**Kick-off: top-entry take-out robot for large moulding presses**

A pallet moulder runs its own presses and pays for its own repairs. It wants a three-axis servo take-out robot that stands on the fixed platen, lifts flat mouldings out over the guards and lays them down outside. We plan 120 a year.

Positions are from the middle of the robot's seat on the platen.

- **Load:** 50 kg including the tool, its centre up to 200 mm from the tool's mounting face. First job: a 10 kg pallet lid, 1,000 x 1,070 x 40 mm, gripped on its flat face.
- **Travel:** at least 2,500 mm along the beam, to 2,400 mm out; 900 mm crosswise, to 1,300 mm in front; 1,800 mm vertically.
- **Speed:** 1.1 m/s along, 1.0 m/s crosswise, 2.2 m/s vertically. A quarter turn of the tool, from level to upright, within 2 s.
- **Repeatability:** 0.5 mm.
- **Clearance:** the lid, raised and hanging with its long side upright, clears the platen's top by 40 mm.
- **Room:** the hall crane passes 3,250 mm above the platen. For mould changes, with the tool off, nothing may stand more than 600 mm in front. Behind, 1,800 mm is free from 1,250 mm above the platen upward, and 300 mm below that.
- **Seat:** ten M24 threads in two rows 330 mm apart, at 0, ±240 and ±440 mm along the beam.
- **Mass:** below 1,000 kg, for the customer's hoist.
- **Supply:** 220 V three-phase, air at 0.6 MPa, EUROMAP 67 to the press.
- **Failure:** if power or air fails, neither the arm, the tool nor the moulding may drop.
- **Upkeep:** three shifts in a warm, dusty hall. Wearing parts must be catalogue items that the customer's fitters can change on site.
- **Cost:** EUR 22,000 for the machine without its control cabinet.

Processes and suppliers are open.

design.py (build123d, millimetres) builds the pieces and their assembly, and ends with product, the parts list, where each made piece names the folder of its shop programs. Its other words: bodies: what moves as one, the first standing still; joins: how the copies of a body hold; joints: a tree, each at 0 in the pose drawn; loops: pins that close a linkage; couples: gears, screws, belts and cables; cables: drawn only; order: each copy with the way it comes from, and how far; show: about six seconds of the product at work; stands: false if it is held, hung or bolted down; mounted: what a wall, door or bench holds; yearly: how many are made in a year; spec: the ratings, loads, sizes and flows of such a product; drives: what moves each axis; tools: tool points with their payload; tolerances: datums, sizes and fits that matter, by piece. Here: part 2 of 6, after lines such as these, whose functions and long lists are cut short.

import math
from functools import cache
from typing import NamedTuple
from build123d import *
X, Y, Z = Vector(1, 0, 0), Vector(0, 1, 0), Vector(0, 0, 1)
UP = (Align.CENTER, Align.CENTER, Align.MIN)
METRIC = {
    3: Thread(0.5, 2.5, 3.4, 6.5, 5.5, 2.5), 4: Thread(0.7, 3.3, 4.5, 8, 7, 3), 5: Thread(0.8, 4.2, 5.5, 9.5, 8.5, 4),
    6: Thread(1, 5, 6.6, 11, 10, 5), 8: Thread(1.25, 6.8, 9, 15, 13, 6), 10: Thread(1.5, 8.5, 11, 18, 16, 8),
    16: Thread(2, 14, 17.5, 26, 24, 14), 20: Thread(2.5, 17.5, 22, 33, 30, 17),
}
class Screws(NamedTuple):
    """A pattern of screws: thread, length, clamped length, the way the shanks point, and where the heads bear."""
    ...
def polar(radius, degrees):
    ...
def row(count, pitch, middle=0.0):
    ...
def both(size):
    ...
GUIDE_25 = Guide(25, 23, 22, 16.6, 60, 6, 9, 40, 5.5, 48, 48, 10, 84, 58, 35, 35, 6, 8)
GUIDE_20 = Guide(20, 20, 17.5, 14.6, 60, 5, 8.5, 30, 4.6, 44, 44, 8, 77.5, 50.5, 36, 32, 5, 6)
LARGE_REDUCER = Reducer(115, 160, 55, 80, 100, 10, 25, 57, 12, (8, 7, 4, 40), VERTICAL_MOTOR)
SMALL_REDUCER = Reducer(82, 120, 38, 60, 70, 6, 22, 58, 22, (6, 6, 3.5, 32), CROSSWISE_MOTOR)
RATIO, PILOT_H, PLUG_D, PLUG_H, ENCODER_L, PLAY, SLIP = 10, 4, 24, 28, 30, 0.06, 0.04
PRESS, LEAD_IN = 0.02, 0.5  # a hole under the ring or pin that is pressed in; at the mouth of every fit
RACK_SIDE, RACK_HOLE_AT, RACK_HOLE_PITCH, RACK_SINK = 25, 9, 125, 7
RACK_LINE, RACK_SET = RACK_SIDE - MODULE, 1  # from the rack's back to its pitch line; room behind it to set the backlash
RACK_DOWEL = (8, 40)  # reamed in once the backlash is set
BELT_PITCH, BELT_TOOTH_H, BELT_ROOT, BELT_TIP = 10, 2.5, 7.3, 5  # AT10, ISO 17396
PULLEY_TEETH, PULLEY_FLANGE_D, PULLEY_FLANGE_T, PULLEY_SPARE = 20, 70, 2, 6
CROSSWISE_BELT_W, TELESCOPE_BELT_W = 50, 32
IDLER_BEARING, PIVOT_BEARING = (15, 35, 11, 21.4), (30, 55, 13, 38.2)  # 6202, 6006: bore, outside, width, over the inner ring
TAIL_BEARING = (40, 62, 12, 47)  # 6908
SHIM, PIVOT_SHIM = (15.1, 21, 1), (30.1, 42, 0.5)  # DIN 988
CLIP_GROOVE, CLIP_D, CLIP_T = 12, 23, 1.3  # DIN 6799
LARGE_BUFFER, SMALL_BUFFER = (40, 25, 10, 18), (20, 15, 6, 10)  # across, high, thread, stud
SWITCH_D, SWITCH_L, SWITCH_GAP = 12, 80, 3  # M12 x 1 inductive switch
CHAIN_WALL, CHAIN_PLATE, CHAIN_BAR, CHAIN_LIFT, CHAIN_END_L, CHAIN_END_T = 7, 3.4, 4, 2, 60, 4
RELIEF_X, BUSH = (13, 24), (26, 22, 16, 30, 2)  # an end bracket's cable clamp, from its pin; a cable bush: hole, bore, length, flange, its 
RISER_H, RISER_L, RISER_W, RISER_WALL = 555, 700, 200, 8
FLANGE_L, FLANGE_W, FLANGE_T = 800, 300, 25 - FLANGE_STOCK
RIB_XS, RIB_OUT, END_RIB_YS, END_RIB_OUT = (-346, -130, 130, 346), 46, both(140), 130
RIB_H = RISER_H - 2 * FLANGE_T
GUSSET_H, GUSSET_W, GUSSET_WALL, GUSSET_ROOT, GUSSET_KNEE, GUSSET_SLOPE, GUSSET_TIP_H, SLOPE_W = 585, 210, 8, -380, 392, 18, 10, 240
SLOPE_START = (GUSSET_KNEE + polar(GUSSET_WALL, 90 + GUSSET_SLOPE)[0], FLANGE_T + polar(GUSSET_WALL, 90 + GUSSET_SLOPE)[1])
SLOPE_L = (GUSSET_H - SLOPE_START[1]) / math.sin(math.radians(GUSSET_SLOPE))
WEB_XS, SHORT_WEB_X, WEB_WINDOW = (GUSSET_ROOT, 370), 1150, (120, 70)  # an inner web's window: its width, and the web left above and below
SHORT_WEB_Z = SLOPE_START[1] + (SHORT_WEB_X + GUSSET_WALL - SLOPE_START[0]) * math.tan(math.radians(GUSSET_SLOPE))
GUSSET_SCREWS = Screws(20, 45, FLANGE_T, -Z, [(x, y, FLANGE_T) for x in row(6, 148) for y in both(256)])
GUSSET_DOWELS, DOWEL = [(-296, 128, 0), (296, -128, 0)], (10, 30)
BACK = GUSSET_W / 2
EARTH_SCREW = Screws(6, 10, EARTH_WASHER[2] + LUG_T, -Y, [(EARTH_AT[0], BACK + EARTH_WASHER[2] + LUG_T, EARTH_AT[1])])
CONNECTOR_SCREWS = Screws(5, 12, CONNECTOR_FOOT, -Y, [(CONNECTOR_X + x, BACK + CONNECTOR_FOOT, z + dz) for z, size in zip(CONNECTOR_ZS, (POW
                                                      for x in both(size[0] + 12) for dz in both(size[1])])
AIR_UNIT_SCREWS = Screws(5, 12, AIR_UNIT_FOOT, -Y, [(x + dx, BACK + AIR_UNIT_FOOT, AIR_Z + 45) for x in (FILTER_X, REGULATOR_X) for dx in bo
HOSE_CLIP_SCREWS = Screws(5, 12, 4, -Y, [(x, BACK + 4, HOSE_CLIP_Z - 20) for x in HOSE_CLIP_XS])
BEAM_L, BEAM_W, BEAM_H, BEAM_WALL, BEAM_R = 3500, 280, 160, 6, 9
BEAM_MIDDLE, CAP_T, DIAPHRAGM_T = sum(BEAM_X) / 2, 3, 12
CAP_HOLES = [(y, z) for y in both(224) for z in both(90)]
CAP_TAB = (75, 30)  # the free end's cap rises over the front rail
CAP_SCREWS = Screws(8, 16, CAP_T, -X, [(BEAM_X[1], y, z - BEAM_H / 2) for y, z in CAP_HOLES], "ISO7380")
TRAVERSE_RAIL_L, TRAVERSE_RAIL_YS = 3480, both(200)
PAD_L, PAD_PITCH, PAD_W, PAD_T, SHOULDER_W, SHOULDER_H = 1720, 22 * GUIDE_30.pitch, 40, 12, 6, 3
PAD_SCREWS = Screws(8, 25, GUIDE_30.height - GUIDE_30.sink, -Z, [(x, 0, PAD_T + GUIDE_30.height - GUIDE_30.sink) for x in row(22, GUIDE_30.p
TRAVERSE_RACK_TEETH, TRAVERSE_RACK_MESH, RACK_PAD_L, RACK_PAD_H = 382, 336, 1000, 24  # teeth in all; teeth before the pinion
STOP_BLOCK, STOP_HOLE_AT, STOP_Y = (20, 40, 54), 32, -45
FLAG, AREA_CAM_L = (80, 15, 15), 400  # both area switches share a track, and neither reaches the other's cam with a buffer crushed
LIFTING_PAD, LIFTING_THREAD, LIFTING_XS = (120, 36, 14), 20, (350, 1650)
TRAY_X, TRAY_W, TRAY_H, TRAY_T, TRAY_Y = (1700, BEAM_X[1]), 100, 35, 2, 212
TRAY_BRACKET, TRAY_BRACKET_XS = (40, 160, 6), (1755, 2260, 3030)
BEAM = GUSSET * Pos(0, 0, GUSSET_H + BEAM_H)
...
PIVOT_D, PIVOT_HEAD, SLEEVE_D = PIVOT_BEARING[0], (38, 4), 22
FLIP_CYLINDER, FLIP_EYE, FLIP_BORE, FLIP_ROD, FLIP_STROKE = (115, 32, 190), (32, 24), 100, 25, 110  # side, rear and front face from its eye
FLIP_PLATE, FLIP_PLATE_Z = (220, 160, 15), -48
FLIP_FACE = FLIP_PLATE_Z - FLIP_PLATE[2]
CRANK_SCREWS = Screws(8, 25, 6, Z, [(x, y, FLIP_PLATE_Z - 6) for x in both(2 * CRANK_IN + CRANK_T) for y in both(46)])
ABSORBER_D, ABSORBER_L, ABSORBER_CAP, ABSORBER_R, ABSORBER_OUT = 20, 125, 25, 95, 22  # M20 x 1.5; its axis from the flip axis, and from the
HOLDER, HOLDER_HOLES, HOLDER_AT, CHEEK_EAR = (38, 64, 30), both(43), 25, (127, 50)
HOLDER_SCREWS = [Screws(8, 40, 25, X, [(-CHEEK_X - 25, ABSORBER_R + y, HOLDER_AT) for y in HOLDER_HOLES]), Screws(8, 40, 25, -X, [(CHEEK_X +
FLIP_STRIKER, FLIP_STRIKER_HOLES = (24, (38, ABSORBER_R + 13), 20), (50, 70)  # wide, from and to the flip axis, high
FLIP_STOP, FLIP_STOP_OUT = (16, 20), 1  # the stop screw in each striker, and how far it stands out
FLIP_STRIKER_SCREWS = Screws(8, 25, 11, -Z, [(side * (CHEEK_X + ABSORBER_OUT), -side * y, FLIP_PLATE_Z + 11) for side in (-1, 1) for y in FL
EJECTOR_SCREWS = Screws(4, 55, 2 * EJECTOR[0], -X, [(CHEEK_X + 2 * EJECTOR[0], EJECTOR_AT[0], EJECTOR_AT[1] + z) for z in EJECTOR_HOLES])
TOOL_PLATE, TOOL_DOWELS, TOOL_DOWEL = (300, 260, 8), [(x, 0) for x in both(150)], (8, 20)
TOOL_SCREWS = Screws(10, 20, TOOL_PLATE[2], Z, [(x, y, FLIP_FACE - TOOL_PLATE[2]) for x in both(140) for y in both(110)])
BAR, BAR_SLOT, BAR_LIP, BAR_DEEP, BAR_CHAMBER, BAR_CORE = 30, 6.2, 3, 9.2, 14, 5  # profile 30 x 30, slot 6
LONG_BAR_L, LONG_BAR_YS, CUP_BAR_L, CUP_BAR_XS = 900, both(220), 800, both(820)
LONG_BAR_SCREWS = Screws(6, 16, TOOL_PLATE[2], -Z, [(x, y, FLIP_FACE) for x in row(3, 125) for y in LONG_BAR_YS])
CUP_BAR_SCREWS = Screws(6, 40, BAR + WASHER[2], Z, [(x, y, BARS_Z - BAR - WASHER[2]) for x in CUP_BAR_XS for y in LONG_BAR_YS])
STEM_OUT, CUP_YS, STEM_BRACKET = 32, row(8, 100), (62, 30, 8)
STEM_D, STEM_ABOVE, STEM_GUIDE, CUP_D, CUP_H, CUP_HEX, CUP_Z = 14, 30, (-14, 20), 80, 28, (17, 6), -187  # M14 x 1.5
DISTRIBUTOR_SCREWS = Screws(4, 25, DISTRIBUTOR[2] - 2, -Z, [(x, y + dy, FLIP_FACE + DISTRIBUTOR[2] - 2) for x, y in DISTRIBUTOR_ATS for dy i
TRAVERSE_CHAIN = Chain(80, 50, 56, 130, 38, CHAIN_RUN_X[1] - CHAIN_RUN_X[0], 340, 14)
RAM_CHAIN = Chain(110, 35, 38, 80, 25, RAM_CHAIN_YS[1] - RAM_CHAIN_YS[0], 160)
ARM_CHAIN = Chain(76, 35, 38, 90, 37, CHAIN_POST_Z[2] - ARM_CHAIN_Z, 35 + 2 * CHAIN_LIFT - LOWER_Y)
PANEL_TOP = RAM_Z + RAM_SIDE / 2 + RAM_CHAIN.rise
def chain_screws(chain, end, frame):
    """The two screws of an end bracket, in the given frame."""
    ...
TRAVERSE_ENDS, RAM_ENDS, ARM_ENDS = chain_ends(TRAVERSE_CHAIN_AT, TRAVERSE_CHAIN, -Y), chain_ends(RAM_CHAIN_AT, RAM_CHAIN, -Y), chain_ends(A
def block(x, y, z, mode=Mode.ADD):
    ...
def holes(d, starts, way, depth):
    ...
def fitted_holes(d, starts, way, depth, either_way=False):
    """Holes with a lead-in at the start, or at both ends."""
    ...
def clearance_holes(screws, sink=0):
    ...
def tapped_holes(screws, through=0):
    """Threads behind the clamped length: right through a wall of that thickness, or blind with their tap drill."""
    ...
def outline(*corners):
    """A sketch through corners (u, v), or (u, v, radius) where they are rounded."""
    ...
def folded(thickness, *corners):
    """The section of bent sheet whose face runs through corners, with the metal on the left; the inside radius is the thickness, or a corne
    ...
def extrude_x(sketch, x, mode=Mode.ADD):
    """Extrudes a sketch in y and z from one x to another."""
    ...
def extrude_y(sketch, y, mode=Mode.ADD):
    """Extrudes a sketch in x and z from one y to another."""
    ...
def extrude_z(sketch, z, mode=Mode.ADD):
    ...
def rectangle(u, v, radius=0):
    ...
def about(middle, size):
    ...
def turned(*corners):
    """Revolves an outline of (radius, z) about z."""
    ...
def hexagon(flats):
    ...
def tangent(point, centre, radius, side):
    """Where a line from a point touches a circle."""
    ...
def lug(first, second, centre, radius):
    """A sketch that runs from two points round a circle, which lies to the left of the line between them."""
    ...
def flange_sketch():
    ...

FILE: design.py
@cache
def make_riser_flange():
    with BuildPart() as flange:
        extrude_z(flange_sketch(), (-FLANGE_T, 0))
        tapped_holes(GUSSET_SCREWS, through=FLANGE_T)
        fitted_holes(DOWEL[0], GUSSET_DOWELS, -Z, DOWEL[1] / 2 + 3)
    return flange.part


@cache
def make_riser_side():
    with BuildPart() as side:
        extrude_y(rectangle(both(RISER_L), (0, RIB_H)), both(RISER_WALL))
    return side.part


@cache
def make_riser_end():
    with BuildPart() as end:
        extrude_x(rectangle(both(RISER_W - 2 * RISER_WALL), (0, RIB_H)), both(RISER_WALL))
    return end.part


def rib_sketch(foot):
    """A rib, its inner corners cut off to clear the welds."""
    snipe = 12
    return outline((snipe, 0), (foot, 0), (RIB_OUT, RIB_H), (snipe, RIB_H), (0, RIB_H - snipe), (0, snipe))


@cache
def make_riser_rib():
    with BuildPart() as rib:
        extrude_y(rib_sketch(RIB_OUT), both(RISER_WALL))
    return rib.part


@cache
def make_riser_end_rib():
    with BuildPart() as rib:
        extrude_y(rib_sketch(END_RIB_OUT), both(RISER_WALL))
    return rib.part


# ================================================================ gusset and beam
@cache
def make_gusset_flange():
    with BuildPart() as flange:
        extrude_z(flange_sketch(), (0, FLANGE_T))
        clearance_holes(GUSSET_SCREWS)
        fitted_holes(DOWEL[0], GUSSET_DOWELS, Z, FLANGE_T)
    return flange.part


def gusset_sketch():
    tip = SLOPE_START[0] + (GUSSET_H - GUSSET_TIP_H - SLOPE_START[1]) / math.tan(math.radians(GUSSET_SLOPE))
    return outline((GUSSET_ROOT, FLANGE_T), (SLOPE_START[0], FLANGE_T), SLOPE_START, (tip, GUSSET_H - GUSSET_TIP_H), (tip, GUSSET_H), (GUSSET_ROOT, GUSSET_H))


@cache
def make_gusset_front():
    with BuildPart() as side:
        extrude_y(gusset_sketch(), (-BACK, GUSSET_WALL - BACK))
    return side.part


@cache
def make_gusset_back():
    with BuildPart() as side:
        extrude_y(gusset_sketch(), (BACK - GUSSET_WALL, BACK))
        for screws in (CONNECTOR_SCREWS, AIR_UNIT_SCREWS, HOSE_CLIP_SCREWS, EARTH_SCREW):
            tapped_holes(screws, through=GUSSET_WALL)
    return side.part


def web(height, window=False):
    with BuildPart() as plate:
        extrude_x(rectangle(both(GUSSET_W - 2 * GUSSET_WALL), (0, height)), (0, GUSSET_WALL))
        holes(12, [(0, 0, 25)], X, GUSSET_WALL)  # vent
        if window:
            extrude_x(rectangle(both(WEB_WINDOW[0]), (WEB_WINDOW[1], height - WEB_WINDOW[1]), 40), (0, GUSSET_WALL), Mode.SUBTRACT)
    return plate.part


@cache
def make_gusset_web():
    return web(GUSSET_H - FLANGE_T)


@cache
def make_gusset_inner_web():
    return web(GUSSET_H - FLANGE_T, window=True)


@cache
def make_gusset_short_web():
    return web(GUSSET_H - SHORT_WEB_Z, window=True)


@cache
def make_slope_plate():
    with BuildPart() as plate:
        extrude_z(rectangle((0, SLOPE_L), both(SLOPE_W)), (0, GUSSET_WALL))
    return plate.part


@cache
def make_beam_tube():
    with BuildPart() as tube:
        with BuildSketch(Plane.YZ):
            RectangleRounded(BEAM_W, BEAM_H, BEAM_R)
            RectangleRounded(BEAM_W - 2 * BEAM_WALL, BEAM_H - 2 * BEAM_WALL, BEAM_R - BEAM_WALL, mode=Mode.SUBTRACT)
        extrude(amount=BEAM_L / 2 - CAP_T, both=True)
        holes(PAD_SCREWS.d, [(pad + x, y, BEAM_H / 2) for pad in both(PAD_PITCH) for x, _, _ in PAD_SCREWS.seats for y in TRAVERSE_RAIL_YS], -Z, BEAM_WALL)  # tapped through the pads
        holes(LIFTING_THREAD, [(x - BEAM_MIDDLE, STOP_Y, BEAM_H / 2) for x in LIFTING_XS], -Z, BEAM_WALL)
    return tube.part


@cache
def make_beam_diaphragm():
    with BuildPart() as plate:
        with BuildSketch():
            RectangleRounded(BEAM_W - 2 * BEAM_WALL, BEAM_H - 2 * BEAM_WALL, BEAM_WALL)
            SlotOverall(170, 80, mode=Mode.SUBTRACT)
        extrude(amount=DIAPHRAGM_T)
        holes(CAP_SCREWS.d, CAP_HOLES, Z, DIAPHRAGM_T)
    return plate.part


@cache
def make_beam_cap():
    with BuildPart() as cap:
        with BuildSketch():
            RectangleRounded(BEAM_W, BEAM_H, BEAM_R)
        extrude(amount=CAP_T)
        holes(METRIC[CAP_SCREWS.d].clearance, CAP_HOLES, Z, CAP_T)
    return cap.part


@cache
def make_beam_end_cap():
    side, top, (wide, high) = BEAM_W / 2, BEAM_H / 2, CAP_TAB
    with BuildPart() as cap:
        extrude_z(outline((-side, -top, BEAM_R), (side, -top, BEAM_R), (side, top, BEAM_R), (wide - side, top, 4), (wide - side, top + high, 4), (-side, top + high, 4)), (0, CAP_T))
        holes(METRIC[CAP_SCREWS.d].clearance, CAP_HOLES, Z, CAP_T)
    return cap.part


@cache
def make_lifting_pad():
    with BuildPart() as pad:
        Box(*LIFTING_PAD, align=UP)
        holes(LIFTING_THREAD, [(0, 0, 0)], Z, LIFTING_PAD[2])
    return pad.part


def rail_pad(shoulder):
    with BuildPart() as pad:
        block(both(PAD_L), both(PAD_W), (0, PAD_T))
        if shoulder:
            block(both(PAD_L), (-PAD_W / 2, SHOULDER_W - PAD_W / 2), (PAD_T, PAD_T + SHOULDER_H))
        tapped_holes(PAD_SCREWS, through=PAD_T)
    return pad.part


@cache
def make_master_rail_pad():
    return rail_pad(shoulder=True)


@cache
def make_rail_pad():
    return rail_pad(shoulder=False)


RACK_PAD_SCREWS = Screws(6, 30, RACK_SIDE - RACK_SINK, -Z, [(x, RACK_SIDE / 2 - RACK_HOLE_AT, RACK_PAD_H + RACK_SIDE - RACK_SINK) for x in row(8, RACK_HOLE_PITCH)])


@cache
def make_rack_pad():
    with BuildPart() as pad:
        block(both(RACK_PAD_L), both(RACK_SIDE), (0, RACK_PAD_H))
        tapped_holes(RACK_PAD_SCREWS)
        fitted_holes(RACK_DOWEL[0], [(0, RACK_SIDE / 2 - RACK_HOLE_AT, RACK_PAD_H)], -Z, RACK_DOWEL[1] - RACK_SIDE + 3)
    return pad.part


@cache
def make_stop_block():
    with BuildPart() as stop:
        block((-STOP_BLOCK[0], 0), both(STOP_BLOCK[1]), (0, STOP_BLOCK[2]))
        holes(LARGE_BUFFER[2], [(0, 0, STOP_HOLE_AT)], -X, STOP_BLOCK[0])
    return stop.part


@cache
def make_switch_flag():
    with BuildPart() as flag:
        Box(*FLAG, align=UP)
    return flag.part


@cache
def make_area_cam():
    with BuildPart() as cam:
        Box(AREA_CAM_L, *FLAG[1:], align=UP)
    return cam.part


TRAY_SCREWS = chain_screws(TRAVERSE_CHAIN, TRAVERSE_ENDS[0], BEAM)._replace(length=12, grip=CHAIN_END_T + TRAY_T)


@cache
def make_tray_bracket():
    with BuildPart() as bracket:
        block(both(TRAY_BRACKET[0]), (0, TRAY_BRACKET[1]), (-TRAY_BRACKET[2], 0))
        holes(TRAY_SCREWS.d, [(0, at.Y - BACK, 0) for at in TRAY_SCREWS.seats], -Z, TRAY_BRACKET[2])
    return bracket.part


@cache
def make_chain_tray():
    near, far = about(TRAY_Y, TRAY_W)
    with BuildPart() as tray:
        extrude_x(folded(TRAY_T, (near, TRAY_H - BEAM_H), (near, -BEAM_H), (far, -BEAM_H), (far, TRAY_H - BEAM_H)), TRAY_X)
        clearance_holes(TRAY_SCREWS)
    return tray.part


# ================================================================ traverse carriage and hood
def carrier_window():
    return rectangle(about(RAM_X, CARRIER_WINDOW[0]), about(CROSSWISE_CLAMP_Y, CARRIER_WINDOW[1]), CARRIER_WINDOW[2])


@cache
def make_carriage_plate():
    with BuildPart() as plate:
        extrude_z(rectangle(both(PLATE_L), PLATE_Y), (0, PLATE_T))
        fitted_holes(LARGE_REDUCER.pilot + SLIP, [(TRAVERSE_DRIVE_X, 0, PLATE_T)], -Z, PLATE_T)
        for screws in (TRAVERSE_BLOCK_SCREWS, STRIKER_SCREWS, RAM_BLOCK_SCREWS, POST_SCREWS):
            clearance_holes(screws, sink=PLATE_T)
        clearance_holes(TRAVERSE_REDUCER_SCREWS)
        extrude_z(carrier_window(), (0, PLATE_T), Mode.SUBTRACT)
        for screws in (PANEL_SCREWS, CHAIN_BRACKET_SCREWS, MANIFOLD_SCREWS, CARRIER_SCREWS, LUBRICATOR_SCREWS, *HOOD_SCREWS):
            tapped_holes(screws)
        holes(SWITCH_D, TRAVERSE_SWITCHES, Z, PLATE_T)
    return plate.part


@cache
def make_striker():
    with BuildPart() as striker:
        block(both(STRIKER[0]), both(STRIKER[1]), (-STRIKER[2], 0))
        tapped_holes(STRIKER_SCREWS._replace(seats=[(x, 0, STRIKER_SCREWS.grip) for x in STRIKER_HOLES]))
    return striker.part


@cache
def make_ram_stop_post():
    with BuildPart() as post:
        block(about(POST_AT[0], POST[0]), about(POST_AT[1], POST[1]), (PLATE_T, PLATE_T + POST[2]))
        tapped_holes(POST_SCREWS)
        holes(SWITCH_D, [(POST_AT[0] - POST[0] / 2, POST_AT[1], PLATE_T + z) for z in POST_SWITCH_ZS], X, POST[0])
    return post.part


PANEL_CHAIN_SCREWS = chain_screws(RAM_CHAIN, RAM_ENDS[1], CARRIAGE)
STANDOFF_SEATS = [(PANEL_FACE, BOARD_AT[0] + u, BOARD_AT[1] + v) for u, v in BOARD_HOLES]


@cache
def make_valve_panel():
    with BuildPart() as panel:
        extrude_y(folded(PANEL_T, (PANEL_X + PANEL_FOOT, PLATE_T + PANEL_T), (PANEL_FACE, PLATE_T + PANEL_T), (PANEL_FACE, PANEL_TOP), (PANEL_TAB[0], PANEL_TOP)), PANEL_Y)
        block((PANEL_TAB[0], PANEL_FACE), (PANEL_TAB[1], PANEL_Y[1]), (PANEL_TOP - 30, PANEL_TOP), Mode.SUBTRACT)
        clearance_holes(PANEL_SCREWS)
        tapped_holes(VALVE_SCREWS, through=PANEL_T)
        tapped_holes(PANEL_CHAIN_SCREWS, through=PANEL_T)
        holes(3, STANDOFF_SEATS, -X, PANEL_T)
    return panel.part


SHELF_SCREWS = chain_screws(TRAVERSE_CHAIN, TRAVERSE_ENDS[1], CARRIAGE)


@cache
def make_chain_bracket():
    tip = Plane(CARRIAGE.inverse() * TRAVERSE_ENDS[1]).from_local_coords((0, 0, -TRAVERSE_CHAIN.seat))
    toe, upright = CHAIN_BRACKET_X
    knee = tip.Z + (tip.X - upright) * math.tan(math.radians(TRAVERSE_CHAIN.tilt))
    with BuildPart() as bracket:
        extrude_y(folded(CHAIN_BRACKET_T, (tip.X, tip.Z), (upright, knee), (upright, PLATE_T + CHAIN_BRACKET_T), (toe, PLATE_T + CHAIN_BRACKET_T)), about(TRAY_Y, CHAIN_BRACKET_W))
        clearance_holes(CHAIN_BRACKET_SCREWS)
        tapped_holes(SHELF_SCREWS, through=CHAIN_BRACKET_T)
    return bracket.part


HOOD_LEFT = [(HOOD_GROOVE[2], HOOD_GROOVE_Z), (HOOD_GROOVE[1], HOOD_GROOVE_Z), (HOOD_GROOVE[0], HOOD_Z[1]), (-HOOD_L / 2, HOOD_Z[1]), (-HOOD_L / 2, HOOD_Z[0])]
HOOD_RIGHT = [(HOOD_L / 2, HOOD_Z[0]), (HOOD_L / 2, HOOD_Z[1], HOOD_R - HOOD_T), (HOOD_GROOVE[2], HOOD_Z[1]), (HOOD_GROOVE[2], HOOD_GROOVE_Z - HOOD_T)]


@cache
def make_hood_left():
    with BuildPart() as wrap:
        extrude_y(folded(HOOD_T, *HOOD_LEFT), HOOD_Y)
        clearance_holes(HOOD_SCREWS[0])
        extrude_x(rectangle(about(LUBRICATOR_AT[0], LUBRICATOR_BRACKET[1] + 4), (-20, LUBRICATOR_BRACKET[2] + 2), 8), about(-HOOD_L / 2, 10), Mode.SUBTRACT)
    return wrap.part


@cache
def make_lubricator_bracket():
    thick, wide, high = LUBRICATOR_BRACKET
    with BuildPart() as bracket:
        extrude_x(rectangle(about(LUBRICATOR_AT[0], wide), (0, high), 6), (LUBRICATOR_X, LUBRICATOR_X + thick))
        holes(16.5, [(LUBRICATOR_X, *LUBRICATOR_AT)], X, thick)
        clearance_holes(LUBRICATOR_SCREWS)
    return bracket.part


@cache
def make_hood_right():
    with BuildPart() as wrap:
        extrude_y(folded(HOOD_T, *HOOD_RIGHT), HOOD_Y)
        extrude_x(rectangle(HOOD_SIDE_GAP[:2], (-20, HOOD_SIDE_GAP[2]), 8), about(HOOD_L / 2, 10), Mode.SUBTRACT)
        clearance_holes(HOOD_SCREWS[1])
    return wrap.part


def hood_end_sketch(gap):
    """The plate that closes the wraps, with its running gap round the ram."""
    side, top, floor, lip = PLATE_L / 2, HOOD_Z[1] - HOOD_T, HOOD_GROOVE_Z - HOOD_T, HOOD_GROOVE[2] + HOOD_T
    back = HOOD_T * math.tan(math.atan2(top - floor, HOOD_GROOVE[1] - HOOD_GROOVE[0]) / 2)
    return outline((-side, PLATE_T), (gap[0], PLATE_T), (gap[0], gap[2], 8), (gap[1], gap[2], 8), (gap[1], PLATE_T), (side, PLATE_T), (side, top, HOOD_R - HOOD_T), (lip, top, HOOD_T), (lip, floor),
                   (HOOD_GROOVE[1] - back, floor, 2 * HOOD_T), (HOOD_GROOVE[0] - back, top, HOOD_T), (-side, top, HOOD_T))


@cache
def make_hood_front():
    with BuildPart() as plate:
        extrude_y(hood_end_sketch(HOOD_FRONT_GAP), (HOOD_Y[0], HOOD_Y[0] + HOOD_T))
    return plate.part


@cache
def make_hood_back():
    inside = (HOOD_Y[1] - HOOD_T, HOOD_Y[1])
    with BuildPart() as plate:
        extrude_y(hood_end_sketch(HOOD_BACK_GAP), inside)
        extrude_y(hatch_sketch(0), inside, Mode.SUBTRACT)
        clearance_holes(HATCH_SCREWS)
    return plate.part


def hatch_sketch(rim):
    return rectangle((HATCH_X[0] - rim, HATCH_X[1] + rim), (HATCH_Z[0] - rim, HATCH_Z[1] + rim), 10)


@cache
def make_hatch_frame():
    y = (HOOD_Y[1] - HOOD_T - HATCH_FRAME_T, HOOD_Y[1] - HOOD_T)
    with BuildPart() as frame:
        extrude_y(hatch_sketch(HATCH_RIM), y)
        extrude_y(hatch_sketch(0), y, Mode.SUBTRACT)
        tapped_holes(HATCH_SCREWS, through=HATCH_FRAME_T)
    return frame.part


@cache
def make_hatch_cover():
    with BuildPart() as cover:
        extrude_y(hatch_sketch(HATCH_RIM), (HOOD_Y[1], HOOD_Y[1] + HOOD_T))
        clearance_holes(HATCH_SCREWS)
    return cover.part


@cache
def make_io_board():
    with BuildPart() as board:
        with BuildSketch():
            RectangleRounded(BOARD[0], BOARD[1], 3)
        extrude(amount=BOARD[2])
        holes(3.2, BOARD_HOLES, Z, BOARD[2])
    return board.part


# ================================================================ idlers and belt clamps
def fork_gap(belt_width):
    return belt_width + PULLEY_SPARE + 2 * SHIM[2]


def fork(belt_width):
    """An idler's fork, standing on its base; the axle runs along x."""
    inner, outer = fork_gap(belt_width) / 2, fork_gap(belt_width) / 2 + FORK_CHEEK
    with BuildPart() as part:
        extrude_y(outline((-outer, 0), (outer, 0), (outer, FORK_H), (inner, FORK_H), (inner, FORK_BASE, FORK_R), (-inner, FORK_BASE, FORK_R), (-inner, FORK_H), (-outer, FORK_H)), both(FORK_T))
        fitted_holes(IDLER_BEARING[0], [(outer, 0, FORK_AXLE)], -X, 2 * outer)
        holes(8, [(x, 0, 0) for x in JACK_XS], Z, FORK_BASE)
    return part.part


def sleeve(bore, outside, length):
    with BuildPart() as part:
        turned((bore / 2, 0), (outside / 2 - 0.3, 0), (outside / 2, 0.3), (outside / 2, length - 0.3), (outside / 2 - 0.3, length), (bore / 2, length))
    return part.part


def clip_pin(d, span):
    """A pin with a groove for a clip at each end; span lies between the clips."""
    r, groove, first, second, end = d / 2, CLIP_GROOVE / 2, span / 2, span / 2 + CLIP_T + 0.05, span / 2 + PIN_END
    half = [(r, first), (groove, first), (groove, second), (r, second), (r, end - 0.8), (r - 0.8, end), (0, end)]
    with BuildPart() as pin:
        turned(*[(u, -v) for u, v in half[::-1]], *half)
    return pin.part


def axle_span(belt_width):
    return fork_gap(belt_width) + 2 * FORK_CHEEK + 0.4


def axle(belt_width):
    return clip_pin(IDLER_BEARING[0] - SLIP / 2, axle_span(belt_width))


def idler_sleeve(belt_width):
    return sleeve(IDLER_BEARING[0] + 0.2, 20, belt_width + PULLEY_SPARE - 2 * IDLER_BEARING[2])


@cache
def make_telescope_fork():
    return fork(TELESCOPE_BELT_W)


@cache
def make_ram_fork():
    return fork(CROSSWISE_BELT_W)


@cache
def make_telescope_axle():
    return axle(TELESCOPE_BELT_W)


@cache
def make_ram_axle():
    return axle(CROSSWISE_BELT_W)


@cache
def make_telescope_idler_sleeve():
    return idler_sleeve(TELESCOPE_BELT_W)


@cache
def make_ram_idler_sleeve():
    return idler_sleeve(CROSSWISE_BELT_W)


def clamp_section():
    """A belt clamp seen from its side; its lands lie on z = 0."""
    mouth, floor, deep, end = BELT_TIP / 2 + CLAMP_DEEP * math.tan(math.radians(CLAMP_FLANK)), BELT_TIP / 2, CLAMP_DEEP, CLAMP_L / 2
    grooves = [corner for x in row(CLAMP_L // BELT_PITCH, BELT_PITCH) for corner in ((x - mouth, 0), (x - floor, deep), (x + floor, deep), (x + mouth, 0))]
    return [(-end, 0), *grooves, (end, 0), (end, CLAMP_T), (-end, CLAMP_T)]


def clamp_holes(clamp, z):
    return [(x, y, z) for x in CLAMP_ROWS for y in both(clamp.across)]


def belt_clamp(clamp, dowelled=False):
    """Tapped for screws from behind the base; or dowelled, with its screws' heads sunk in it."""
    with BuildPart() as plate:
        extrude_y(outline(*clamp_section()), both(clamp.width))
        holes(METRIC[clamp.screw].clearance if dowelled else clamp.screw, clamp_holes(clamp, 0), Z, CLAMP_T)
        if dowelled:
            holes(METRIC[clamp.screw].counterbore, clamp_holes(clamp, CLAMP_T), -Z, CLAMP_SINK)
            fitted_holes(CLAMP_DOWEL[0], [(*at, CLAMP_T) for at in CLAMP_DOWELS], -Z, CLAMP_T)
    return plate.part


def clamp_base(clamp, floor, dowelled=False):
    top = floor + CLAMP_GAP
    with BuildPart() as base:
        Box(CLAMP_L, clamp.width, top, align=UP)
        block(both(CLAMP_L), both(clamp.belt + CLAMP_CHANNEL_PLAY), (floor, top), Mode.SUBTRACT)
        holes(METRIC[clamp.screw].clearance, clamp_holes(clamp, 0), Z, top)
        if dowelled:
            holes(CLAMP_DOWEL[0], CLAMP_DOWELS, Z, top)
    return base.part


@cache
def make_crosswise_belt_clamp():
    return belt_clamp(CROSSWISE_CLAMP)


@cache
def make_head_belt_clamp():
    return belt_clamp(HEAD_CLAMP)


@cache
def make_lower_belt_clamp():
    return belt_clamp(LOWER_CLAMP, dowelled=True)


@cache
def make_crosswise_clamp_base():
    return clamp_base(CROSSWISE_CLAMP, CROSSWISE_BASE_T)


@cache
def make_head_clamp_base():
    return clamp_base(HEAD_CLAMP, HEAD_BASE_T)


@cache
def make_lower_clamp_base():
    return clamp_base(LOWER_CLAMP, LOWER_BASE_T, dowelled=True)


@cache
def make_clamp_carrier():
    with BuildPart() as carrier:
        extrude_z(rectangle(about(RAM_X, CARRIER[0]), about(CROSSWISE_CLAMP_Y, CARRIER[1]), 8), (-CARRIER[2], 0))
        clearance_holes(CROSSWISE_CLAMP_SCREWS)
        clearance_holes(CARRIER_SCREWS)
    return carrier.part


# ================================================================ ram
RAM_CHAIN_SCREWS = chain_screws(RAM_CHAIN, RAM_ENDS[0], RAM)

def ram_channel(side):
    """Half of the ram's box; the two halves are seam welded along top and bottom."""
    half = RAM_SIDE / 2
    with BuildPart() as channel:
        extrude_y(folded(RAM_WALL, (0, -side * half), (side * half, -side * half), (side * half, side * half), (0, side * half)), (0, RAM_L))
        extrude_z(rectangle(both(RAM_NOTCH[0]), (-20, RAM_NOTCH[1]), 8), about(-half, 20), Mode.SUBTRACT)
        for y in RAM_CABLE_YS:
            extrude_z(rectangle(both(RAM_CABLE_W), y, 15), about(half, 20), Mode.SUBTRACT)
        tapped_holes(RAM_CHAIN_SCREWS, through=RAM_WALL)
        holes(RAM_PAD_SCREWS.d, [(RAM_RAIL_XS[side > 0], RAM_RAIL_Y + y, -half) for y, _, _ in RAM_PAD_SCREWS.seats], Z, RAM_WALL)  # tapped through the pad
        if side > 0:
            with BuildSketch(Plane.YZ.offset(half)):
                with Locations(RAM_SLOT_AT):
                    SlotOverall(*RAM_SLOT)
                with Locations(RAM_PORT_AT):
                    Circle(RAM_PORT_D / 2)
            extrude(amount=-RAM_WALL, mode=Mode.SUBTRACT)
    return channel.part


@cache
def make_ram_right():
    return ram_channel(1)


@cache
def make_ram_left():
    return ram_channel(-1)


@cache
def make_ram_shelf():
    with BuildPart() as shelf:
        extrude_z(rectangle(both(RAM_SIDE - 2 * RAM_WALL), (RAM_SHELF_Y, RAM_L)), RAM_SHELF_Z)
    return shelf.part


@cache
def make_jack_spacer():
    return sleeve(*JACK_SPACER)


@cache
def make_ram_flange():
    with BuildPart() as flange:
        extrude_y(rectangle(both(RAM_FLANGE_W), RAM_FLANGE_Z, 6), (-RAM_FLANGE_T, 0))
        holes(RAM_FLANGE_WINDOW, [(0, 0, 10)], -Y, RAM_FLANGE_T)
        clearance_holes(HEAD_SCREWS)
        clearance_holes(RAM_JACK_SCREWS)
        fitted_holes(DOWEL[0], [(x, -RAM_FLANGE_T, z) for x, z in HEAD_DOWELS], Y, RAM_FLANGE_T)
    return flange.part


@cache
def make_ram_end():
    half, notch = RAM_SIDE / 2, TAIL_NOTCH[0] / 2
    corner = 2 * RAM_WALL
    with BuildPart() as end:
        extrude_y(outline((-half, -half, corner), (-notch, -half), (-notch, TAIL_NOTCH[1], 8), (notch, TAIL_NOTCH[1], 8), (notch, -half), (half, -half, corner), (half, half, corner), (-half, half, corner)), (RAM_L, RAM_L + RAM_END_T))
        for d, side in ((BUSH[0], 1), (TAIL_VENT_D, -1)):
            holes(d, [(side * TAIL_CABLE_AT[0], RAM_L, TAIL_CABLE_AT[1])], Y, RAM_END_T)
        for screws in (TAIL_PLATE_SCREWS, BEARING_PLATE_SCREWS, GUARD_SCREWS):
            tapped_holes(screws, through=RAM_END_T)
    return end.part


@cache
def make_ram_rail_pad():
    with BuildPart() as pad:
        block(both(RAM_RAIL_L), both(RAM_PAD_W), (0, RAM_PAD_T))
        tapped_holes(RAM_PAD_SCREWS, through=RAM_PAD_T)
    return pad.part


def tail_sketch():
    seat, far = RAM_L + RAM_END_T, TAIL_Y + TAIL_PLATE_R
    low, high = about(CROSSWISE_AXLE_Z, 2 * TAIL_PLATE_R)
    return outline((seat, low, 10), (far, low, TAIL_PLATE_R - 2), (far, high, 15), (seat + TAIL_FOOT, high, 12), (seat + TAIL_FOOT, TAIL_TOP), (seat, TAIL_TOP))


@cache
def make_bearing_plate():
    mouth = [(BEARING_PLATE_X[0], TAIL_Y, CROSSWISE_AXLE_Z)]
    with BuildPart() as plate:
        extrude_x(tail_sketch(), BEARING_PLATE_X)
        fitted_holes(TAIL_BEARING[1] - PRESS, mouth, X, TAIL_BEARING[2])
        holes(BEARING_SHOULDER_D, mouth, X, BEARING_PLATE_X[1] - BEARING_PLATE_X[0])
        clearance_holes(BEARING_PLATE_SCREWS)
    return plate.part


@cache
def make_tail_plate():
    with BuildPart() as plate:
        extrude_x(tail_sketch(), TAIL_PLATE_X)
        holes(SMALL_REDUCER.d + 2, [(TAIL_PLATE_X[0], TAIL_Y, CROSSWISE_AXLE_Z)], X, TAIL_FACE - TAIL_PLATE_X[0])
        fitted_holes(SMALL_REDUCER.pilot + SLIP, [(TAIL_FACE, TAIL_Y, CROSSWISE_AXLE_Z)], X, PILOT_H + 1)
        holes(TAIL_BORE, [(TAIL_PLATE_X[0], TAIL_Y, CROSSWISE_AXLE_Z)], X, TAIL_PLATE_X[1] - TAIL_PLATE_X[0])
        clearance_holes(TAIL_PLATE_SCREWS)
        clearance_holes(TAIL_REDUCER_SCREWS)
    return plate.part


@cache
def make_pulley_guard():
    (low, high), seat, far, bevel = about(CROSSWISE_AXLE_Z, 2 * GUARD_R), RAM_L + RAM_END_T, TAIL_Y + GUARD_R, 28
    with BuildPart() as guard:
        extrude_x(folded(COVER_T, (seat, high + GUARD_FOOT), (seat, high), (far, high), (far, low + bevel), (far - bevel, low), (seat + 20, low)), both(GUARD_W))
        clearance_holes(GUARD_SCREWS)
    return guard.part


# ================================================================ head
def on_head(screws):
    """A pattern of the ram's, seen from the head's datum."""
    return screws._replace(seats=[Vector(at) + RAM_ON_HEAD for at in screws.seats])


@cache
def make_head_plate():
    with BuildPart() as plate:
        extrude_y(rectangle(HEAD_X, HEAD_Z), (0, HEAD_T))
        tapped_holes(on_head(HEAD_SCREWS), through=HEAD_T)
        holes(18, on_head(RAM_JACK_SCREWS).seats, Y, JACK_SPACER[2])  # it passes over the jack screws' heads
        fitted_holes(DOWEL[0], [(RAM_ON_HEAD.X + x, HEAD_T, RAM_ON_HEAD.Z + z) for x, z in HEAD_DOWELS], -Y, HEAD_T)
        fitted_holes(DOWEL[0], [(x, 0, z) for x, z in DRIVE_PLATE_DOWELS], Y, HEAD_T)
        for screws in (HEAD_BLOCK_SCREWS, DRIVE_PLATE_SCREWS, HEAD_CLAMP_SCREWS):
            clearance_holes(screws, sink=HEAD_T)
        for screws in (STOP_BAR_SCREWS, CHAIN_POST_SCREWS, *BRACKET_SCREWS):
            tapped_holes(screws)
    return plate.part


@cache
def make_drive_plate():
    with BuildPart() as plate:
        extrude_x(rectangle((-DRIVE_PLATE_W, 0), HEAD_Z), (HEAD_X[0], HEAD_X[0] + DRIVE_PLATE_T))
        fitted_holes(LARGE_REDUCER.pilot + SLIP, [(HEAD_X[0], VERTICAL_DRIVE_Y, VERTICAL_DRIVE_Z)], X, DRIVE_PLATE_T)
        fitted_holes(LOCK_PIN + 0.1, [(HEAD_X[0], *LOCK_AT)], X, DRIVE_PLATE_T)
        holes(SWITCH_D, [(HEAD_X[0], y, z) for y, z, _ in HEAD_SWITCHES], X, DRIVE_PLATE_T)
        fitted_holes(DOWEL[0], [(x, 0, z) for x, z in DRIVE_PLATE_DOWELS], -Y, DOWEL[1] / 2 + 3)
        clearance_holes(VERTICAL_REDUCER_SCREWS)
        for screws in (DRIVE_PLATE_SCREWS, LOCK_SCREWS, HEAD_BOX_SCREWS, *COVER_SCREWS):
            tapped_holes(screws)
    return plate.part


@cache
def make_pinion_cover():
    front, low, high = -DRIVE_PLATE_W - 2 * COVER_T - 0.5, HEAD_Z[0] - COVER_T, HEAD_Z[1] + COVER_T
    with BuildPart() as cover:
        extrude_x(folded(COVER_T, (COVER_EAR[1], high), (front, high), (front, low), (COVER_EAR[1], low)), COVER_X)
        for z in ((low, low + 10), (high - 10, high)):
            block((COVER_EAR[0], COVER_X[1]), (front, 0), z, Mode.SUBTRACT)
        for screws in COVER_SCREWS:
            clearance_holes(screws)
    return cover.part


def cylinder_bracket(bore):
    with BuildPart() as bracket:
        extrude_z(lug((BRACKET_X[1], HEAD_T), (BRACKET_X[0], HEAD_T), BALANCE_AT, BRACKET_R), (0, BRACKET_T))
        holes(bore, [BALANCE_AT], Z, BRACKET_T)
        holes(METRIC[10].clearance, BRACKET_HOLES, Z, BRACKET_T)
    return bracket.part


@cache
def make_cylinder_seat():
    return cylinder_bracket(BALANCE_NOSE[0] + 0.5)


@cache
def make_cylinder_steady():
    return cylinder_bracket(BALANCE_D + 0.3)


@cache
def make_stop_bar():
    with BuildPart() as bar:
        block(about(STOP_BAR_X, STOP_BAR_SIDE), (-30, 0), STOP_BAR_Z)
        clearance_holes(STOP_BAR_SCREWS, sink=30)
    return bar.part


POST_CHAIN_SCREWS = chain_screws(ARM_CHAIN, ARM_ENDS[1], HEAD)


@cache
def make_chain_post():
    (foot, top), (low, neck, high) = [w / 2 for w in CHAIN_POST_W], CHAIN_POST_Z
    with BuildPart() as post:
        extrude_y(outline((-foot, low, 4), (foot, low, 4), (foot, neck), (top, neck + 20), (top, high, 4), (-top, high, 4), (-top, neck + 20), (-foot, neck)), (-CHAIN_POST_T, 0))
        clearance_holes(CHAIN_POST_SCREWS)
        tapped_holes(POST_CHAIN_SCREWS, through=CHAIN_POST_T)
    return post.part


# ================================================================ telescope
RAIL_DATUM_X, BLOCK_DATUM_X, LOWER_DATUM_X = UPPER_RAIL_XS[1] + GUIDE_25.width / 2, LOWER_RAIL_XS[1] + GUIDE_20.block_width / 2, LOWER_RAIL_XS[1] - GUIDE_20.width / 2


def upper_section(stock=0):
    """The upper stage's extrusion: a box, and the guide flange behind the lower stage, with stock on the seats of rails, blocks and rack. Outline, then voids."""
    (left, right), (front, bevel), wall, boss = UPPER_BOX_X, UPPER_BOX_Y, UPPER_WALL, UPPER_BOSS
    void, void_front, void_back = FLANGE_VOID
    back, seat, rack = FLANGE_BACK + stock, FLANGE_FRONT - stock, REBATE[0] - stock
    front_datum, back_datum = [[(x, y), (x, edge)] if y != edge else [] for x, y, edge in ((BLOCK_DATUM_X, seat, FLANGE_FRONT - DATUM_H), (RAIL_DATUM_X, back, FLANGE_BACK + DATUM_H))]
    outer = [(FLANGE_X[0], back), (FLANGE_X[0], REBATE[1] + RACK_SET), (rack, REBATE[1] + RACK_SET), (rack, seat), *front_datum, (left, FLANGE_FRONT - DATUM_H), (left, front, UPPER_R), (right, front, UPPER_R), (right, bevel),
             (FLANGE_X[1] - DATUM_H, FLANGE_BACK + DATUM_H), *back_datum[::-1]]
    box = [(left + wall, front + wall + boss), (left + wall + boss, front + wall), (right - wall - boss, front + wall), (right - wall, front + wall + boss), (right - wall, bevel - 3), (right - wall - 28, bevel + 25), (left + wall, bevel + 25)]
    return outer, [box, [(-void / 2, void_front), (void / 2, void_front), (void / 2, void_back), (-void / 2, void_back)]]


def lower_section(stock=0):
    """The lower stage's extrusion, with screw bosses in the corners and a thick back, which has stock for the rails' seats."""
    side, front, back = LOWER_W / 2 - LOWER_WALL, LOWER_WALL - LOWER_D / 2, LOWER_D / 2 - LOWER_BACK
    half = [(side - LOWER_BOSSES[0], front), (side, front + LOWER_BOSSES[0]), (side, back - LOWER_BOSSES[1]), (side - LOWER_BOSSES[1], back)]
    corners, seat, land = [(x * LOWER_W / 2, y * LOWER_D / 2, LOWER_R) for x, y in ((-1, -1), (1, -1), (1, 1), (-1, 1))], LOWER_D / 2, LOWER_W / 2 - LOWER_R - 0.5
    (right, left), high = ((land, -land), stock) if stock else ((LOWER_DATUM_X, LOWER_DATUM_X - DATUM_W), DATUM_H)
    outer = [*corners[:3], (right, seat), (right, seat + high), (left, seat + high), (left, seat), corners[3]]
    return outer, [half + [(-x, y) for x, y in half[::-1]]]


def extruded(section, length):
    extrude_z(outline(*section[0]), (0, length))
    for void in section[1]:
        extrude_z(outline(*void), (0, length), Mode.SUBTRACT)


UPPER_WINDOWS = [(both(FORK_NOTCH[0]), (-20, FORK_NOTCH[1])), (both(FORK_NOTCH[0]), (UPPER_L - FORK_NOTCH[1], UPPER_L + 20)), (both(CLAMP_WINDOW[0]), about(FORK_AXLE + LOWER_CLAMP_AT, CLAMP_WINDOW[1]))]
WINDOW_R = 7


@cache
def make_upper_stage():
    with BuildPart() as stage:
        extruded(upper_section(), UPPER_L)
        for x, z in UPPER_WINDOWS:
            extrude_y(rectangle(x, z, WINDOW_R), (FLANGE_FRONT, FLANGE_BACK), Mode.SUBTRACT)
        fitted_holes(RACK_DOWEL[0], [VERTICAL_RACK_DOWEL], X, RACK_DOWEL[1] - RACK_SIDE + 3)
        clearance_holes(LOWER_BLOCK_SCREWS, sink=30)
        for x, through in zip(UPPER_RAIL_XS, (FLANGE_BACK - REBATE[1] - RACK_SET, 0)):  # one row runs out into the rack's rebate
            tapped_holes(UPPER_RAIL_SCREWS._replace(seats=[at for at in UPPER_RAIL_SCREWS.seats if at[0] == x]), through)
        for screws in (VERTICAL_RACK_SCREWS, *END_SCREWS):
            tapped_holes(screws)
    return stage.part


def end_plate_corners(rod_ear):
    (left, right), (front, bevel) = UPPER_BOX_X, UPPER_BOX_Y
    tip, (near, far) = BALANCE_AT[0] + ROD_EAR_R, about(BALANCE_AT[1], 2 * ROD_EAR_R)
    ear = [(right, near - 25, 12), (tip - ROD_EAR_R - 8, near, 12), (tip, near, ROD_EAR_R - 4), (tip, far, ROD_EAR_R - 4), (right - far + bevel, far, 12)] if rod_ear else [(right, bevel)]
    tongue = [(x * FOOT_TONGUE[0] / 2, y, 5) for x, y in ((-1, FLANGE_FRONT), (-1, FOOT_TONGUE[1]), (1, FOOT_TONGUE[1]), (1, FLANGE_FRONT))] if rod_ear else []
    return [(REBATE[0], FLANGE_BACK, 3), (REBATE[0], FLANGE_FRONT, 3), *tongue, (left, FLANGE_FRONT, 7), (left, front, UPPER_R), (right, front, UPPER_R), *ear, (FLANGE_X[1], FLANGE_BACK),
            (BUFFER_EAR[1], FLANGE_BACK, 7), (BUFFER_EAR[1], BUFFER_EAR[2], 8), (BUFFER_EAR[0], BUFFER_EAR[2], 8), (BUFFER_EAR[0], FLANGE_BACK, 7)]


@cache
def make_stage_foot():
    with BuildPart() as plate:
        extrude_z(outline(*end_plate_corners(rod_ear=True)), (-END_PLATE_T, 0))
        clearance_holes(END_SCREWS[0])
        clearance_holes(FOOT_FORK_SCREWS)
        holes(METRIC[FLOATING_JOINT[2]].clearance, [BALANCE_AT], -Z, END_PLATE_T)
        holes(SMALL_BUFFER[2], [BUFFER_AT, *FALL_BUFFERS], -Z, END_PLATE_T)
    return plate.part


@cache
def make_stage_cap():
    with BuildPart() as plate:
        extrude_z(outline(*end_plate_corners(rod_ear=False)), (0, END_PLATE_T))
        holes(METRIC[8].clearance, END_HOLES + [(x, TELESCOPE_AXLE_Y) for x in JACK_XS], Z, END_PLATE_T)
        holes(SMALL_BUFFER[2], [BUFFER_AT], Z, END_PLATE_T)
    return plate.part


def catch_slot():
    wide, ends, radius = CATCH_SLOT
    return rectangle(both(wide), [CATCH_Z + z for z in ends], radius)


def front_slot():
    return rectangle(about(LOWER_SLOT_AT[0], LOWER_SLOT[0]), about(LOWER_SLOT_AT[1], LOWER_SLOT[1]), LOWER_SLOT[2])


@cache
def make_lower_stage():
    with BuildPart() as stage:
        extruded(lower_section(), LOWER_L)
        for screws in (LOWER_RAIL_SCREWS, ANGLE_SCREWS):
            tapped_holes(screws)
        tapped_holes(WRIST_BLOCK_SCREWS._replace(seats=[(x, y, z - WRIST_H) for x, y, z in WRIST_BLOCK_SCREWS.seats]))
        for screws in (LOWER_CLAMP_SCREWS, FALL_STOP_SCREWS):
            tapped_holes(screws, through=LOWER_BACK)
        fitted_holes(CLAMP_DOWEL[0], [(x, LOWER_D / 2, LOWER_CLAMP_Z + z) for z, x in CLAMP_DOWELS], -Y, LOWER_BACK - 2)
        fitted_holes(SHORT_DOWEL[0], FALL_STOP_DOWELS, -Y, LOWER_BACK)
        tapped_holes(CATCH_SCREWS, through=LOWER_WALL)
        extrude_x(catch_slot(), (-LOWER_W / 2, CATCH_DEEP - LOWER_W / 2), Mode.SUBTRACT)
        extrude_y(front_slot(), (-LOWER_D / 2, LOWER_SLOT_DEEP - LOWER_D / 2), Mode.SUBTRACT)
        holes(BUSH[0], [(LOWER_W / 2, *LOWER_PORT_AT)], -X, LOWER_W / 4)
    return stage.part


@cache
def make_fall_stop():
    wide, thick, long = FALL_STOP
    with BuildPart() as stop:
        block(both(wide), (LOWER_D / 2, LOWER_D / 2 + thick), about(FALL_STOP_Z, long))
        clearance_holes(FALL_STOP_SCREWS, sink=thick)
        fitted_holes(SHORT_DOWEL[0], [Vector(at) + Y * thick for at in FALL_STOP_DOWELS], -Y, thick)
    return stop.part


@cache
def make_catch_plate():
    with BuildPart() as plate:
        extrude_x(rectangle(both(CATCH[1]), about(CATCH_Z, CATCH[2]), 4), (-LOWER_W / 2 - CATCH[0], -LOWER_W / 2))
        extrude_x(catch_slot(), (-LOWER_W / 2 - CATCH[0], -LOWER_W / 2), Mode.SUBTRACT)
        clearance_holes(CATCH_SCREWS)
    return plate.part


ANGLE_CHAIN_SCREWS = chain_screws(ARM_CHAIN, ARM_ENDS[0], LOWER)


@cache
def make_chain_angle():
    with BuildPart() as angle:
        extrude_x(folded(ANGLE_T, (0, LOWER_L + ANGLE_H), (0, LOWER_L), (LOWER_D / 2, LOWER_L)), both(LOWER_W))
        for x in ((-LOWER_W / 2, -ARM_CHAIN.width / 2), (ARM_CHAIN.width / 2, LOWER_W / 2)):
            block(x, (0, ANGLE_T), (LOWER_L + 25, LOWER_L + ANGLE_H), Mode.SUBTRACT)
        clearance_holes(ANGLE_SCREWS)
        tapped_holes(ANGLE_CHAIN_SCREWS, through=ANGLE_T)
    return angle.part


# ================================================================ wrist
@cache
def make_wrist_block():
    with BuildPart() as part:
        block(both(LOWER_W), WRIST_Y, (WRIST_H - WRIST_BLOCK_T, WRIST_H))
        fitted_holes(WRIST_CABLE_D, [(0, -3, WRIST_H)], -Z, WRIST_BLOCK_T, either_way=True)
        clearance_holes(WRIST_BLOCK_SCREWS, sink=WRIST_BLOCK_T)
        for screws in (*CHEEK_SCREWS, WRIST_BOX_SCREWS):
            tapped_holes(screws)
        for side in (-1, 1):
            fitted_holes(SHORT_DOWEL[0], [(side * LOWER_W / 2, *at) for at in CHEEK_DOWELS], X * -side, SHORT_DOWEL[1] / 2 + 2)
    return part.part


def cheek(side):
    (front, back), nose = WRIST_Y, -WRIST_Y[0]
    x = sorted((side * LOWER_W / 2, side * CHEEK_X))
    heel = [(back, CHEEK_HEEL)] if side > 0 else [(CHEEK_EAR[0], CHEEK_HEEL), CHEEK_EAR]
    with BuildPart() as part:
        with BuildSketch(Plane.YZ.offset(x[0])):
            Polygon((front, 0), tangent(heel[0], (0, 0), nose, -1), *heel, (back, WRIST_H), (front, WRIST_H), align=None)
            Circle(nose)
            Circle(CHEEK_SHOULDER_D / 2, mode=Mode.SUBTRACT)
        extrude(amount=CHEEK_T)
        fitted_holes(PIVOT_BEARING[1] - PRESS, [(side * CHEEK_X, 0, 0)], X * -side, PIVOT_BEARING[2])
        fitted_holes(PIN_D, [(x[0], *CYLINDER_PIN)], X, CHEEK_T, either_way=True)
        fitted_holes(SHORT_DOWEL[0], [(side * LOWER_W / 2, *at) for at in CHEEK_DOWELS], X * side, CHEEK_T)
        clearance_holes(CHEEK_SCREWS[side > 0], sink=CHEEK_T)
        tapped_holes(HOLDER_SCREWS[side > 0], through=CHEEK_T)
        tapped_holes(WRIST_COVER_SCREWS[side > 0], through=CHEEK_T)
        if side > 0:
            holes(BUSH[0], [(x[0], *CHEEK_CABLE_AT)], X, CHEEK_T)
            tapped_holes(EJECTOR_SCREWS, through=CHEEK_T)
    return part.part


@cache
def make_right_cheek():
    return cheek(1)


@cache
def make_left_cheek():
    return cheek(-1)


@cache
def make_wrist_cover():
    side, front, back = CHEEK_X + COVER_T, WRIST_Y[0] - 2 * COVER_T - 0.5, WRIST_Y[0] + WRIST_COVER_RETURN
    with BuildPart() as cover:
        extrude_z(folded(COVER_T, (-side, back), (-side, front), (side, front), (side, back)), WRIST_COVER_Z)
        for screws in WRIST_COVER_SCREWS:
            clearance_holes(screws)
    return cover.part


@cache
def make_crank():
    toe, heel = (-CRANK_FOOT / 2, FLIP_PLATE_Z), (CRANK_FOOT / 2, FLIP_PLATE_Z)
    lean = CRANK_ANGLE + math.degrees(math.acos((CRANK_HUB_R - CRANK_EYE_R) / CRANK_R))
    eye = tuple(a + b for a, b in zip(CRANK_PIN, polar(CRANK_EYE_R, lean)))
    with BuildPart() as crank:
        with BuildSketch(Plane.YZ.offset(-CRANK_T / 2)):
            Polygon(toe, heel, tangent(heel, CRANK_PIN, CRANK_EYE_R, 1), eye, polar(CRANK_HUB_R, lean), tangent(toe, (0, 0), CRANK_HUB_R, -1), align=None)
            Circle(CRANK_HUB_R)
            with Locations(CRANK_PIN):
                Circle(CRANK_EYE_R)
        extrude(amount=CRANK_T)
        fitted_holes(PIVOT_D, [(-CRANK_T / 2, 0, 0)], X, CRANK_T, either_way=True)
        fitted_holes(PIN_D, [(-CRANK_T / 2, *CRANK_PIN)], X, CRANK_T, either_way=True)
        tapped_holes(CRANK_SCREWS._replace(seats=[(0, y, z) for _, y, z in CRANK_SCREWS.seats[:2]]))
    return crank.part


@cache
def make_flip_plate():
    with BuildPart() as plate:
        extrude_z(rectangle(both(FLIP_PLATE[0]), both(FLIP_PLATE[1]), 8), (FLIP_FACE, FLIP_PLATE_Z))
        clearance_holes(CRANK_SCREWS, sink=FLIP_PLATE[2])
        for screws in (TOOL_SCREWS, FLIP_STRIKER_SCREWS):
            tapped_holes(screws, through=FLIP_PLATE[2])
        fitted_holes(TOOL_DOWEL[0] - PRESS, [(x, y, FLIP_FACE) for x, y in TOOL_DOWELS], Z, FLIP_PLATE[2])
    return plate.part


@cache
def make_flip_striker():
    wide, ends, high = FLIP_STRIKER
    with BuildPart() as striker:
        block(both(wide), ends, (0, high))
        clearance_holes(FLIP_STRIKER_SCREWS._replace(seats=[(0, y, FLIP_STRIKER_SCREWS.grip) for y in FLIP_STRIKER_HOLES]), sink=high)
        holes(FLIP_STOP[0], [(0, ABSORBER_R, 0)], Z, high)
    return striker.part


PIVOT_L = 2 * CHEEK_X - 0.4  # a little short, so that the end washers clamp the rings and sleeves
PIVOT_SCREWS = [Screws(8, 20, PIVOT_HEAD[1] + 0.2, Z * -side, [(0, 0, CHEEK_X + side * (CHEEK_X + PIVOT_HEAD[1]))]) for side in (-1, 1)]


@cache
def make_pivot_pin():
    r, (low, high) = (PIVOT_D - SLIP / 2) / 2, about(CHEEK_X, PIVOT_L)
    with BuildPart() as pin:
        turned((0, low), (r - 1, low), (r, low + 1), (r, high - 1), (r - 1, high), (0, high))
        for screws in PIVOT_SCREWS:
            tapped_holes(screws)
    return pin.part


@cache
def make_pivot_washer():
    return sleeve(METRIC[PIVOT_SCREWS[0].d].clearance, *PIVOT_HEAD)


@cache
def make_pivot_outer_sleeve():
    """Short by a shim, which is chosen so that the end screws put no load on the balls."""
    return sleeve(PIVOT_D + 0.2, PIVOT_HEAD[0], CHEEK_X - PIVOT_BEARING[2] - CRANK_IN - CRANK_T - PIVOT_SHIM[2])


@cache
def make_pivot_middle_sleeve():
    return sleeve(PIVOT_D + 0.2, PIVOT_HEAD[0], 2 * CRANK_IN)

@cache
def make_cylinder_sleeve():
    return sleeve(PIN_D + 0.2, SLEEVE_D, (LOWER_W - FLIP_EYE[1]) / 2 - 0.3)


CRANK_PIN_SPAN, CYLINDER_PIN_SPAN = 2 * (CRANK_IN + CRANK_T) + 0.4, 2 * CHEEK_X + 0.4


@cache
def make_crank_pin():
    return clip_pin(PIN_D - SLIP, CRANK_PIN_SPAN)


@cache
def make_cylinder_pin():
    return clip_pin(PIN_D - SLIP, CYLINDER_PIN_SPAN)


@cache
def make_absorber_holder():
    with BuildPart() as holder:
        block((0, HOLDER[0]), both(HOLDER[1]), both(HOLDER[2]))
        holes(ABSORBER_D, [(ABSORBER_OUT, 0, -HOLDER[2] / 2)], Z, HOLDER[2])
        clearance_holes(HOLDER_SCREWS[1]._replace(seats=[(HOLDER_SCREWS[1].grip, y, 0) for y in HOLDER_HOLES]), sink=HOLDER[0])
    return holder.part


# ================================================================ tool
@cache
def make_tool_plate():
    with BuildPart() as plate:
        extrude_z(rectangle(both(TOOL_PLATE[0]), both(TOOL_PLATE[1]), 12), (FLIP_FACE - TOOL_PLATE[2], FLIP_FACE))
        clearance_holes(TOOL_SCREWS)
        clearance_holes(LONG_BAR_SCREWS)
        tapped_holes(DISTRIBUTOR_SCREWS, through=TOOL_PLATE[2])
        fitted_holes(TOOL_DOWEL[0], [(*TOOL_DOWELS[0], FLIP_FACE)], -Z, TOOL_PLATE[2])
        with BuildSketch(Plane.XY.offset(FLIP_FACE)), Locations(TOOL_DOWELS[1]):
            SlotCenterToCenter(4, TOOL_DOWEL[0] + 0.2)  # the second dowel only clocks the tool
        extrude(amount=-TOOL_PLATE[2], mode=Mode.SUBTRACT)
    return plate.part


def bar_section():
    half, mouth, chamber, lip, floor = BAR / 2, BAR_SLOT / 2, BAR_CHAMBER / 2, BAR / 2 - BAR_LIP, BAR / 2 - BAR_DEEP
    slot = [(half, mouth), (lip, mouth), (lip, chamber), (floor + 3.5, chamber), (floor, chamber - 3.5)]
    side = [(u, -v) for u, v in slot] + slot[::-1] + [(half, half, 2)]
    turns = [lambda u, v: (u, v), lambda u, v: (-v, u), lambda u, v: (-u, -v), lambda u, v: (v, -u)]
    return [(*turn(*corner[:2]), *corner[2:]) for turn in turns for corner in side], []


def slotted_bar(length, cross_holes=()):
    with BuildPart() as bar:
        extruded(bar_section(), length)
        holes(BAR_CORE, [(0, 0, 0)], Z, length)
        if cross_holes:
            holes(METRIC[CUP_BAR_SCREWS.d].clearance, [(0, -BAR / 2, length / 2 + z) for z in cross_holes], Y, BAR)
    return bar.part


@cache
def make_long_bar():
    return slotted_bar(LONG_BAR_L)


@cache
def make_cup_bar():
    return slotted_bar(CUP_BAR_L, LONG_BAR_YS)


@cache
def make_stem_bracket():
    with BuildPart() as bracket:
        with BuildSketch():
            with Locations((STEM_OUT / 2, 0)):
                RectangleRounded(STEM_BRACKET[0], STEM_BRACKET[1], 6)
        extrude(amount=STEM_BRACKET[2])
        holes(METRIC[6].clearance, [(0, 0, 0)], Z, STEM_BRACKET[2])
        holes(STEM_D + 0.5, [(STEM_OUT, 0, 0)], Z, STEM_BRACKET[2])
    return bracket.part


# ================================================================ bought: fasteners and bearings
def socket(key, top, depth):
    extrude_z(hexagon(key), (top - depth, top), Mode.SUBTRACT)


def shank(d, length):
    tip = min(0.6, 0.12 * d)
    return [(0, -length), (d / 2 - tip, -length), (d / 2, tip - length), (d / 2, 0)]
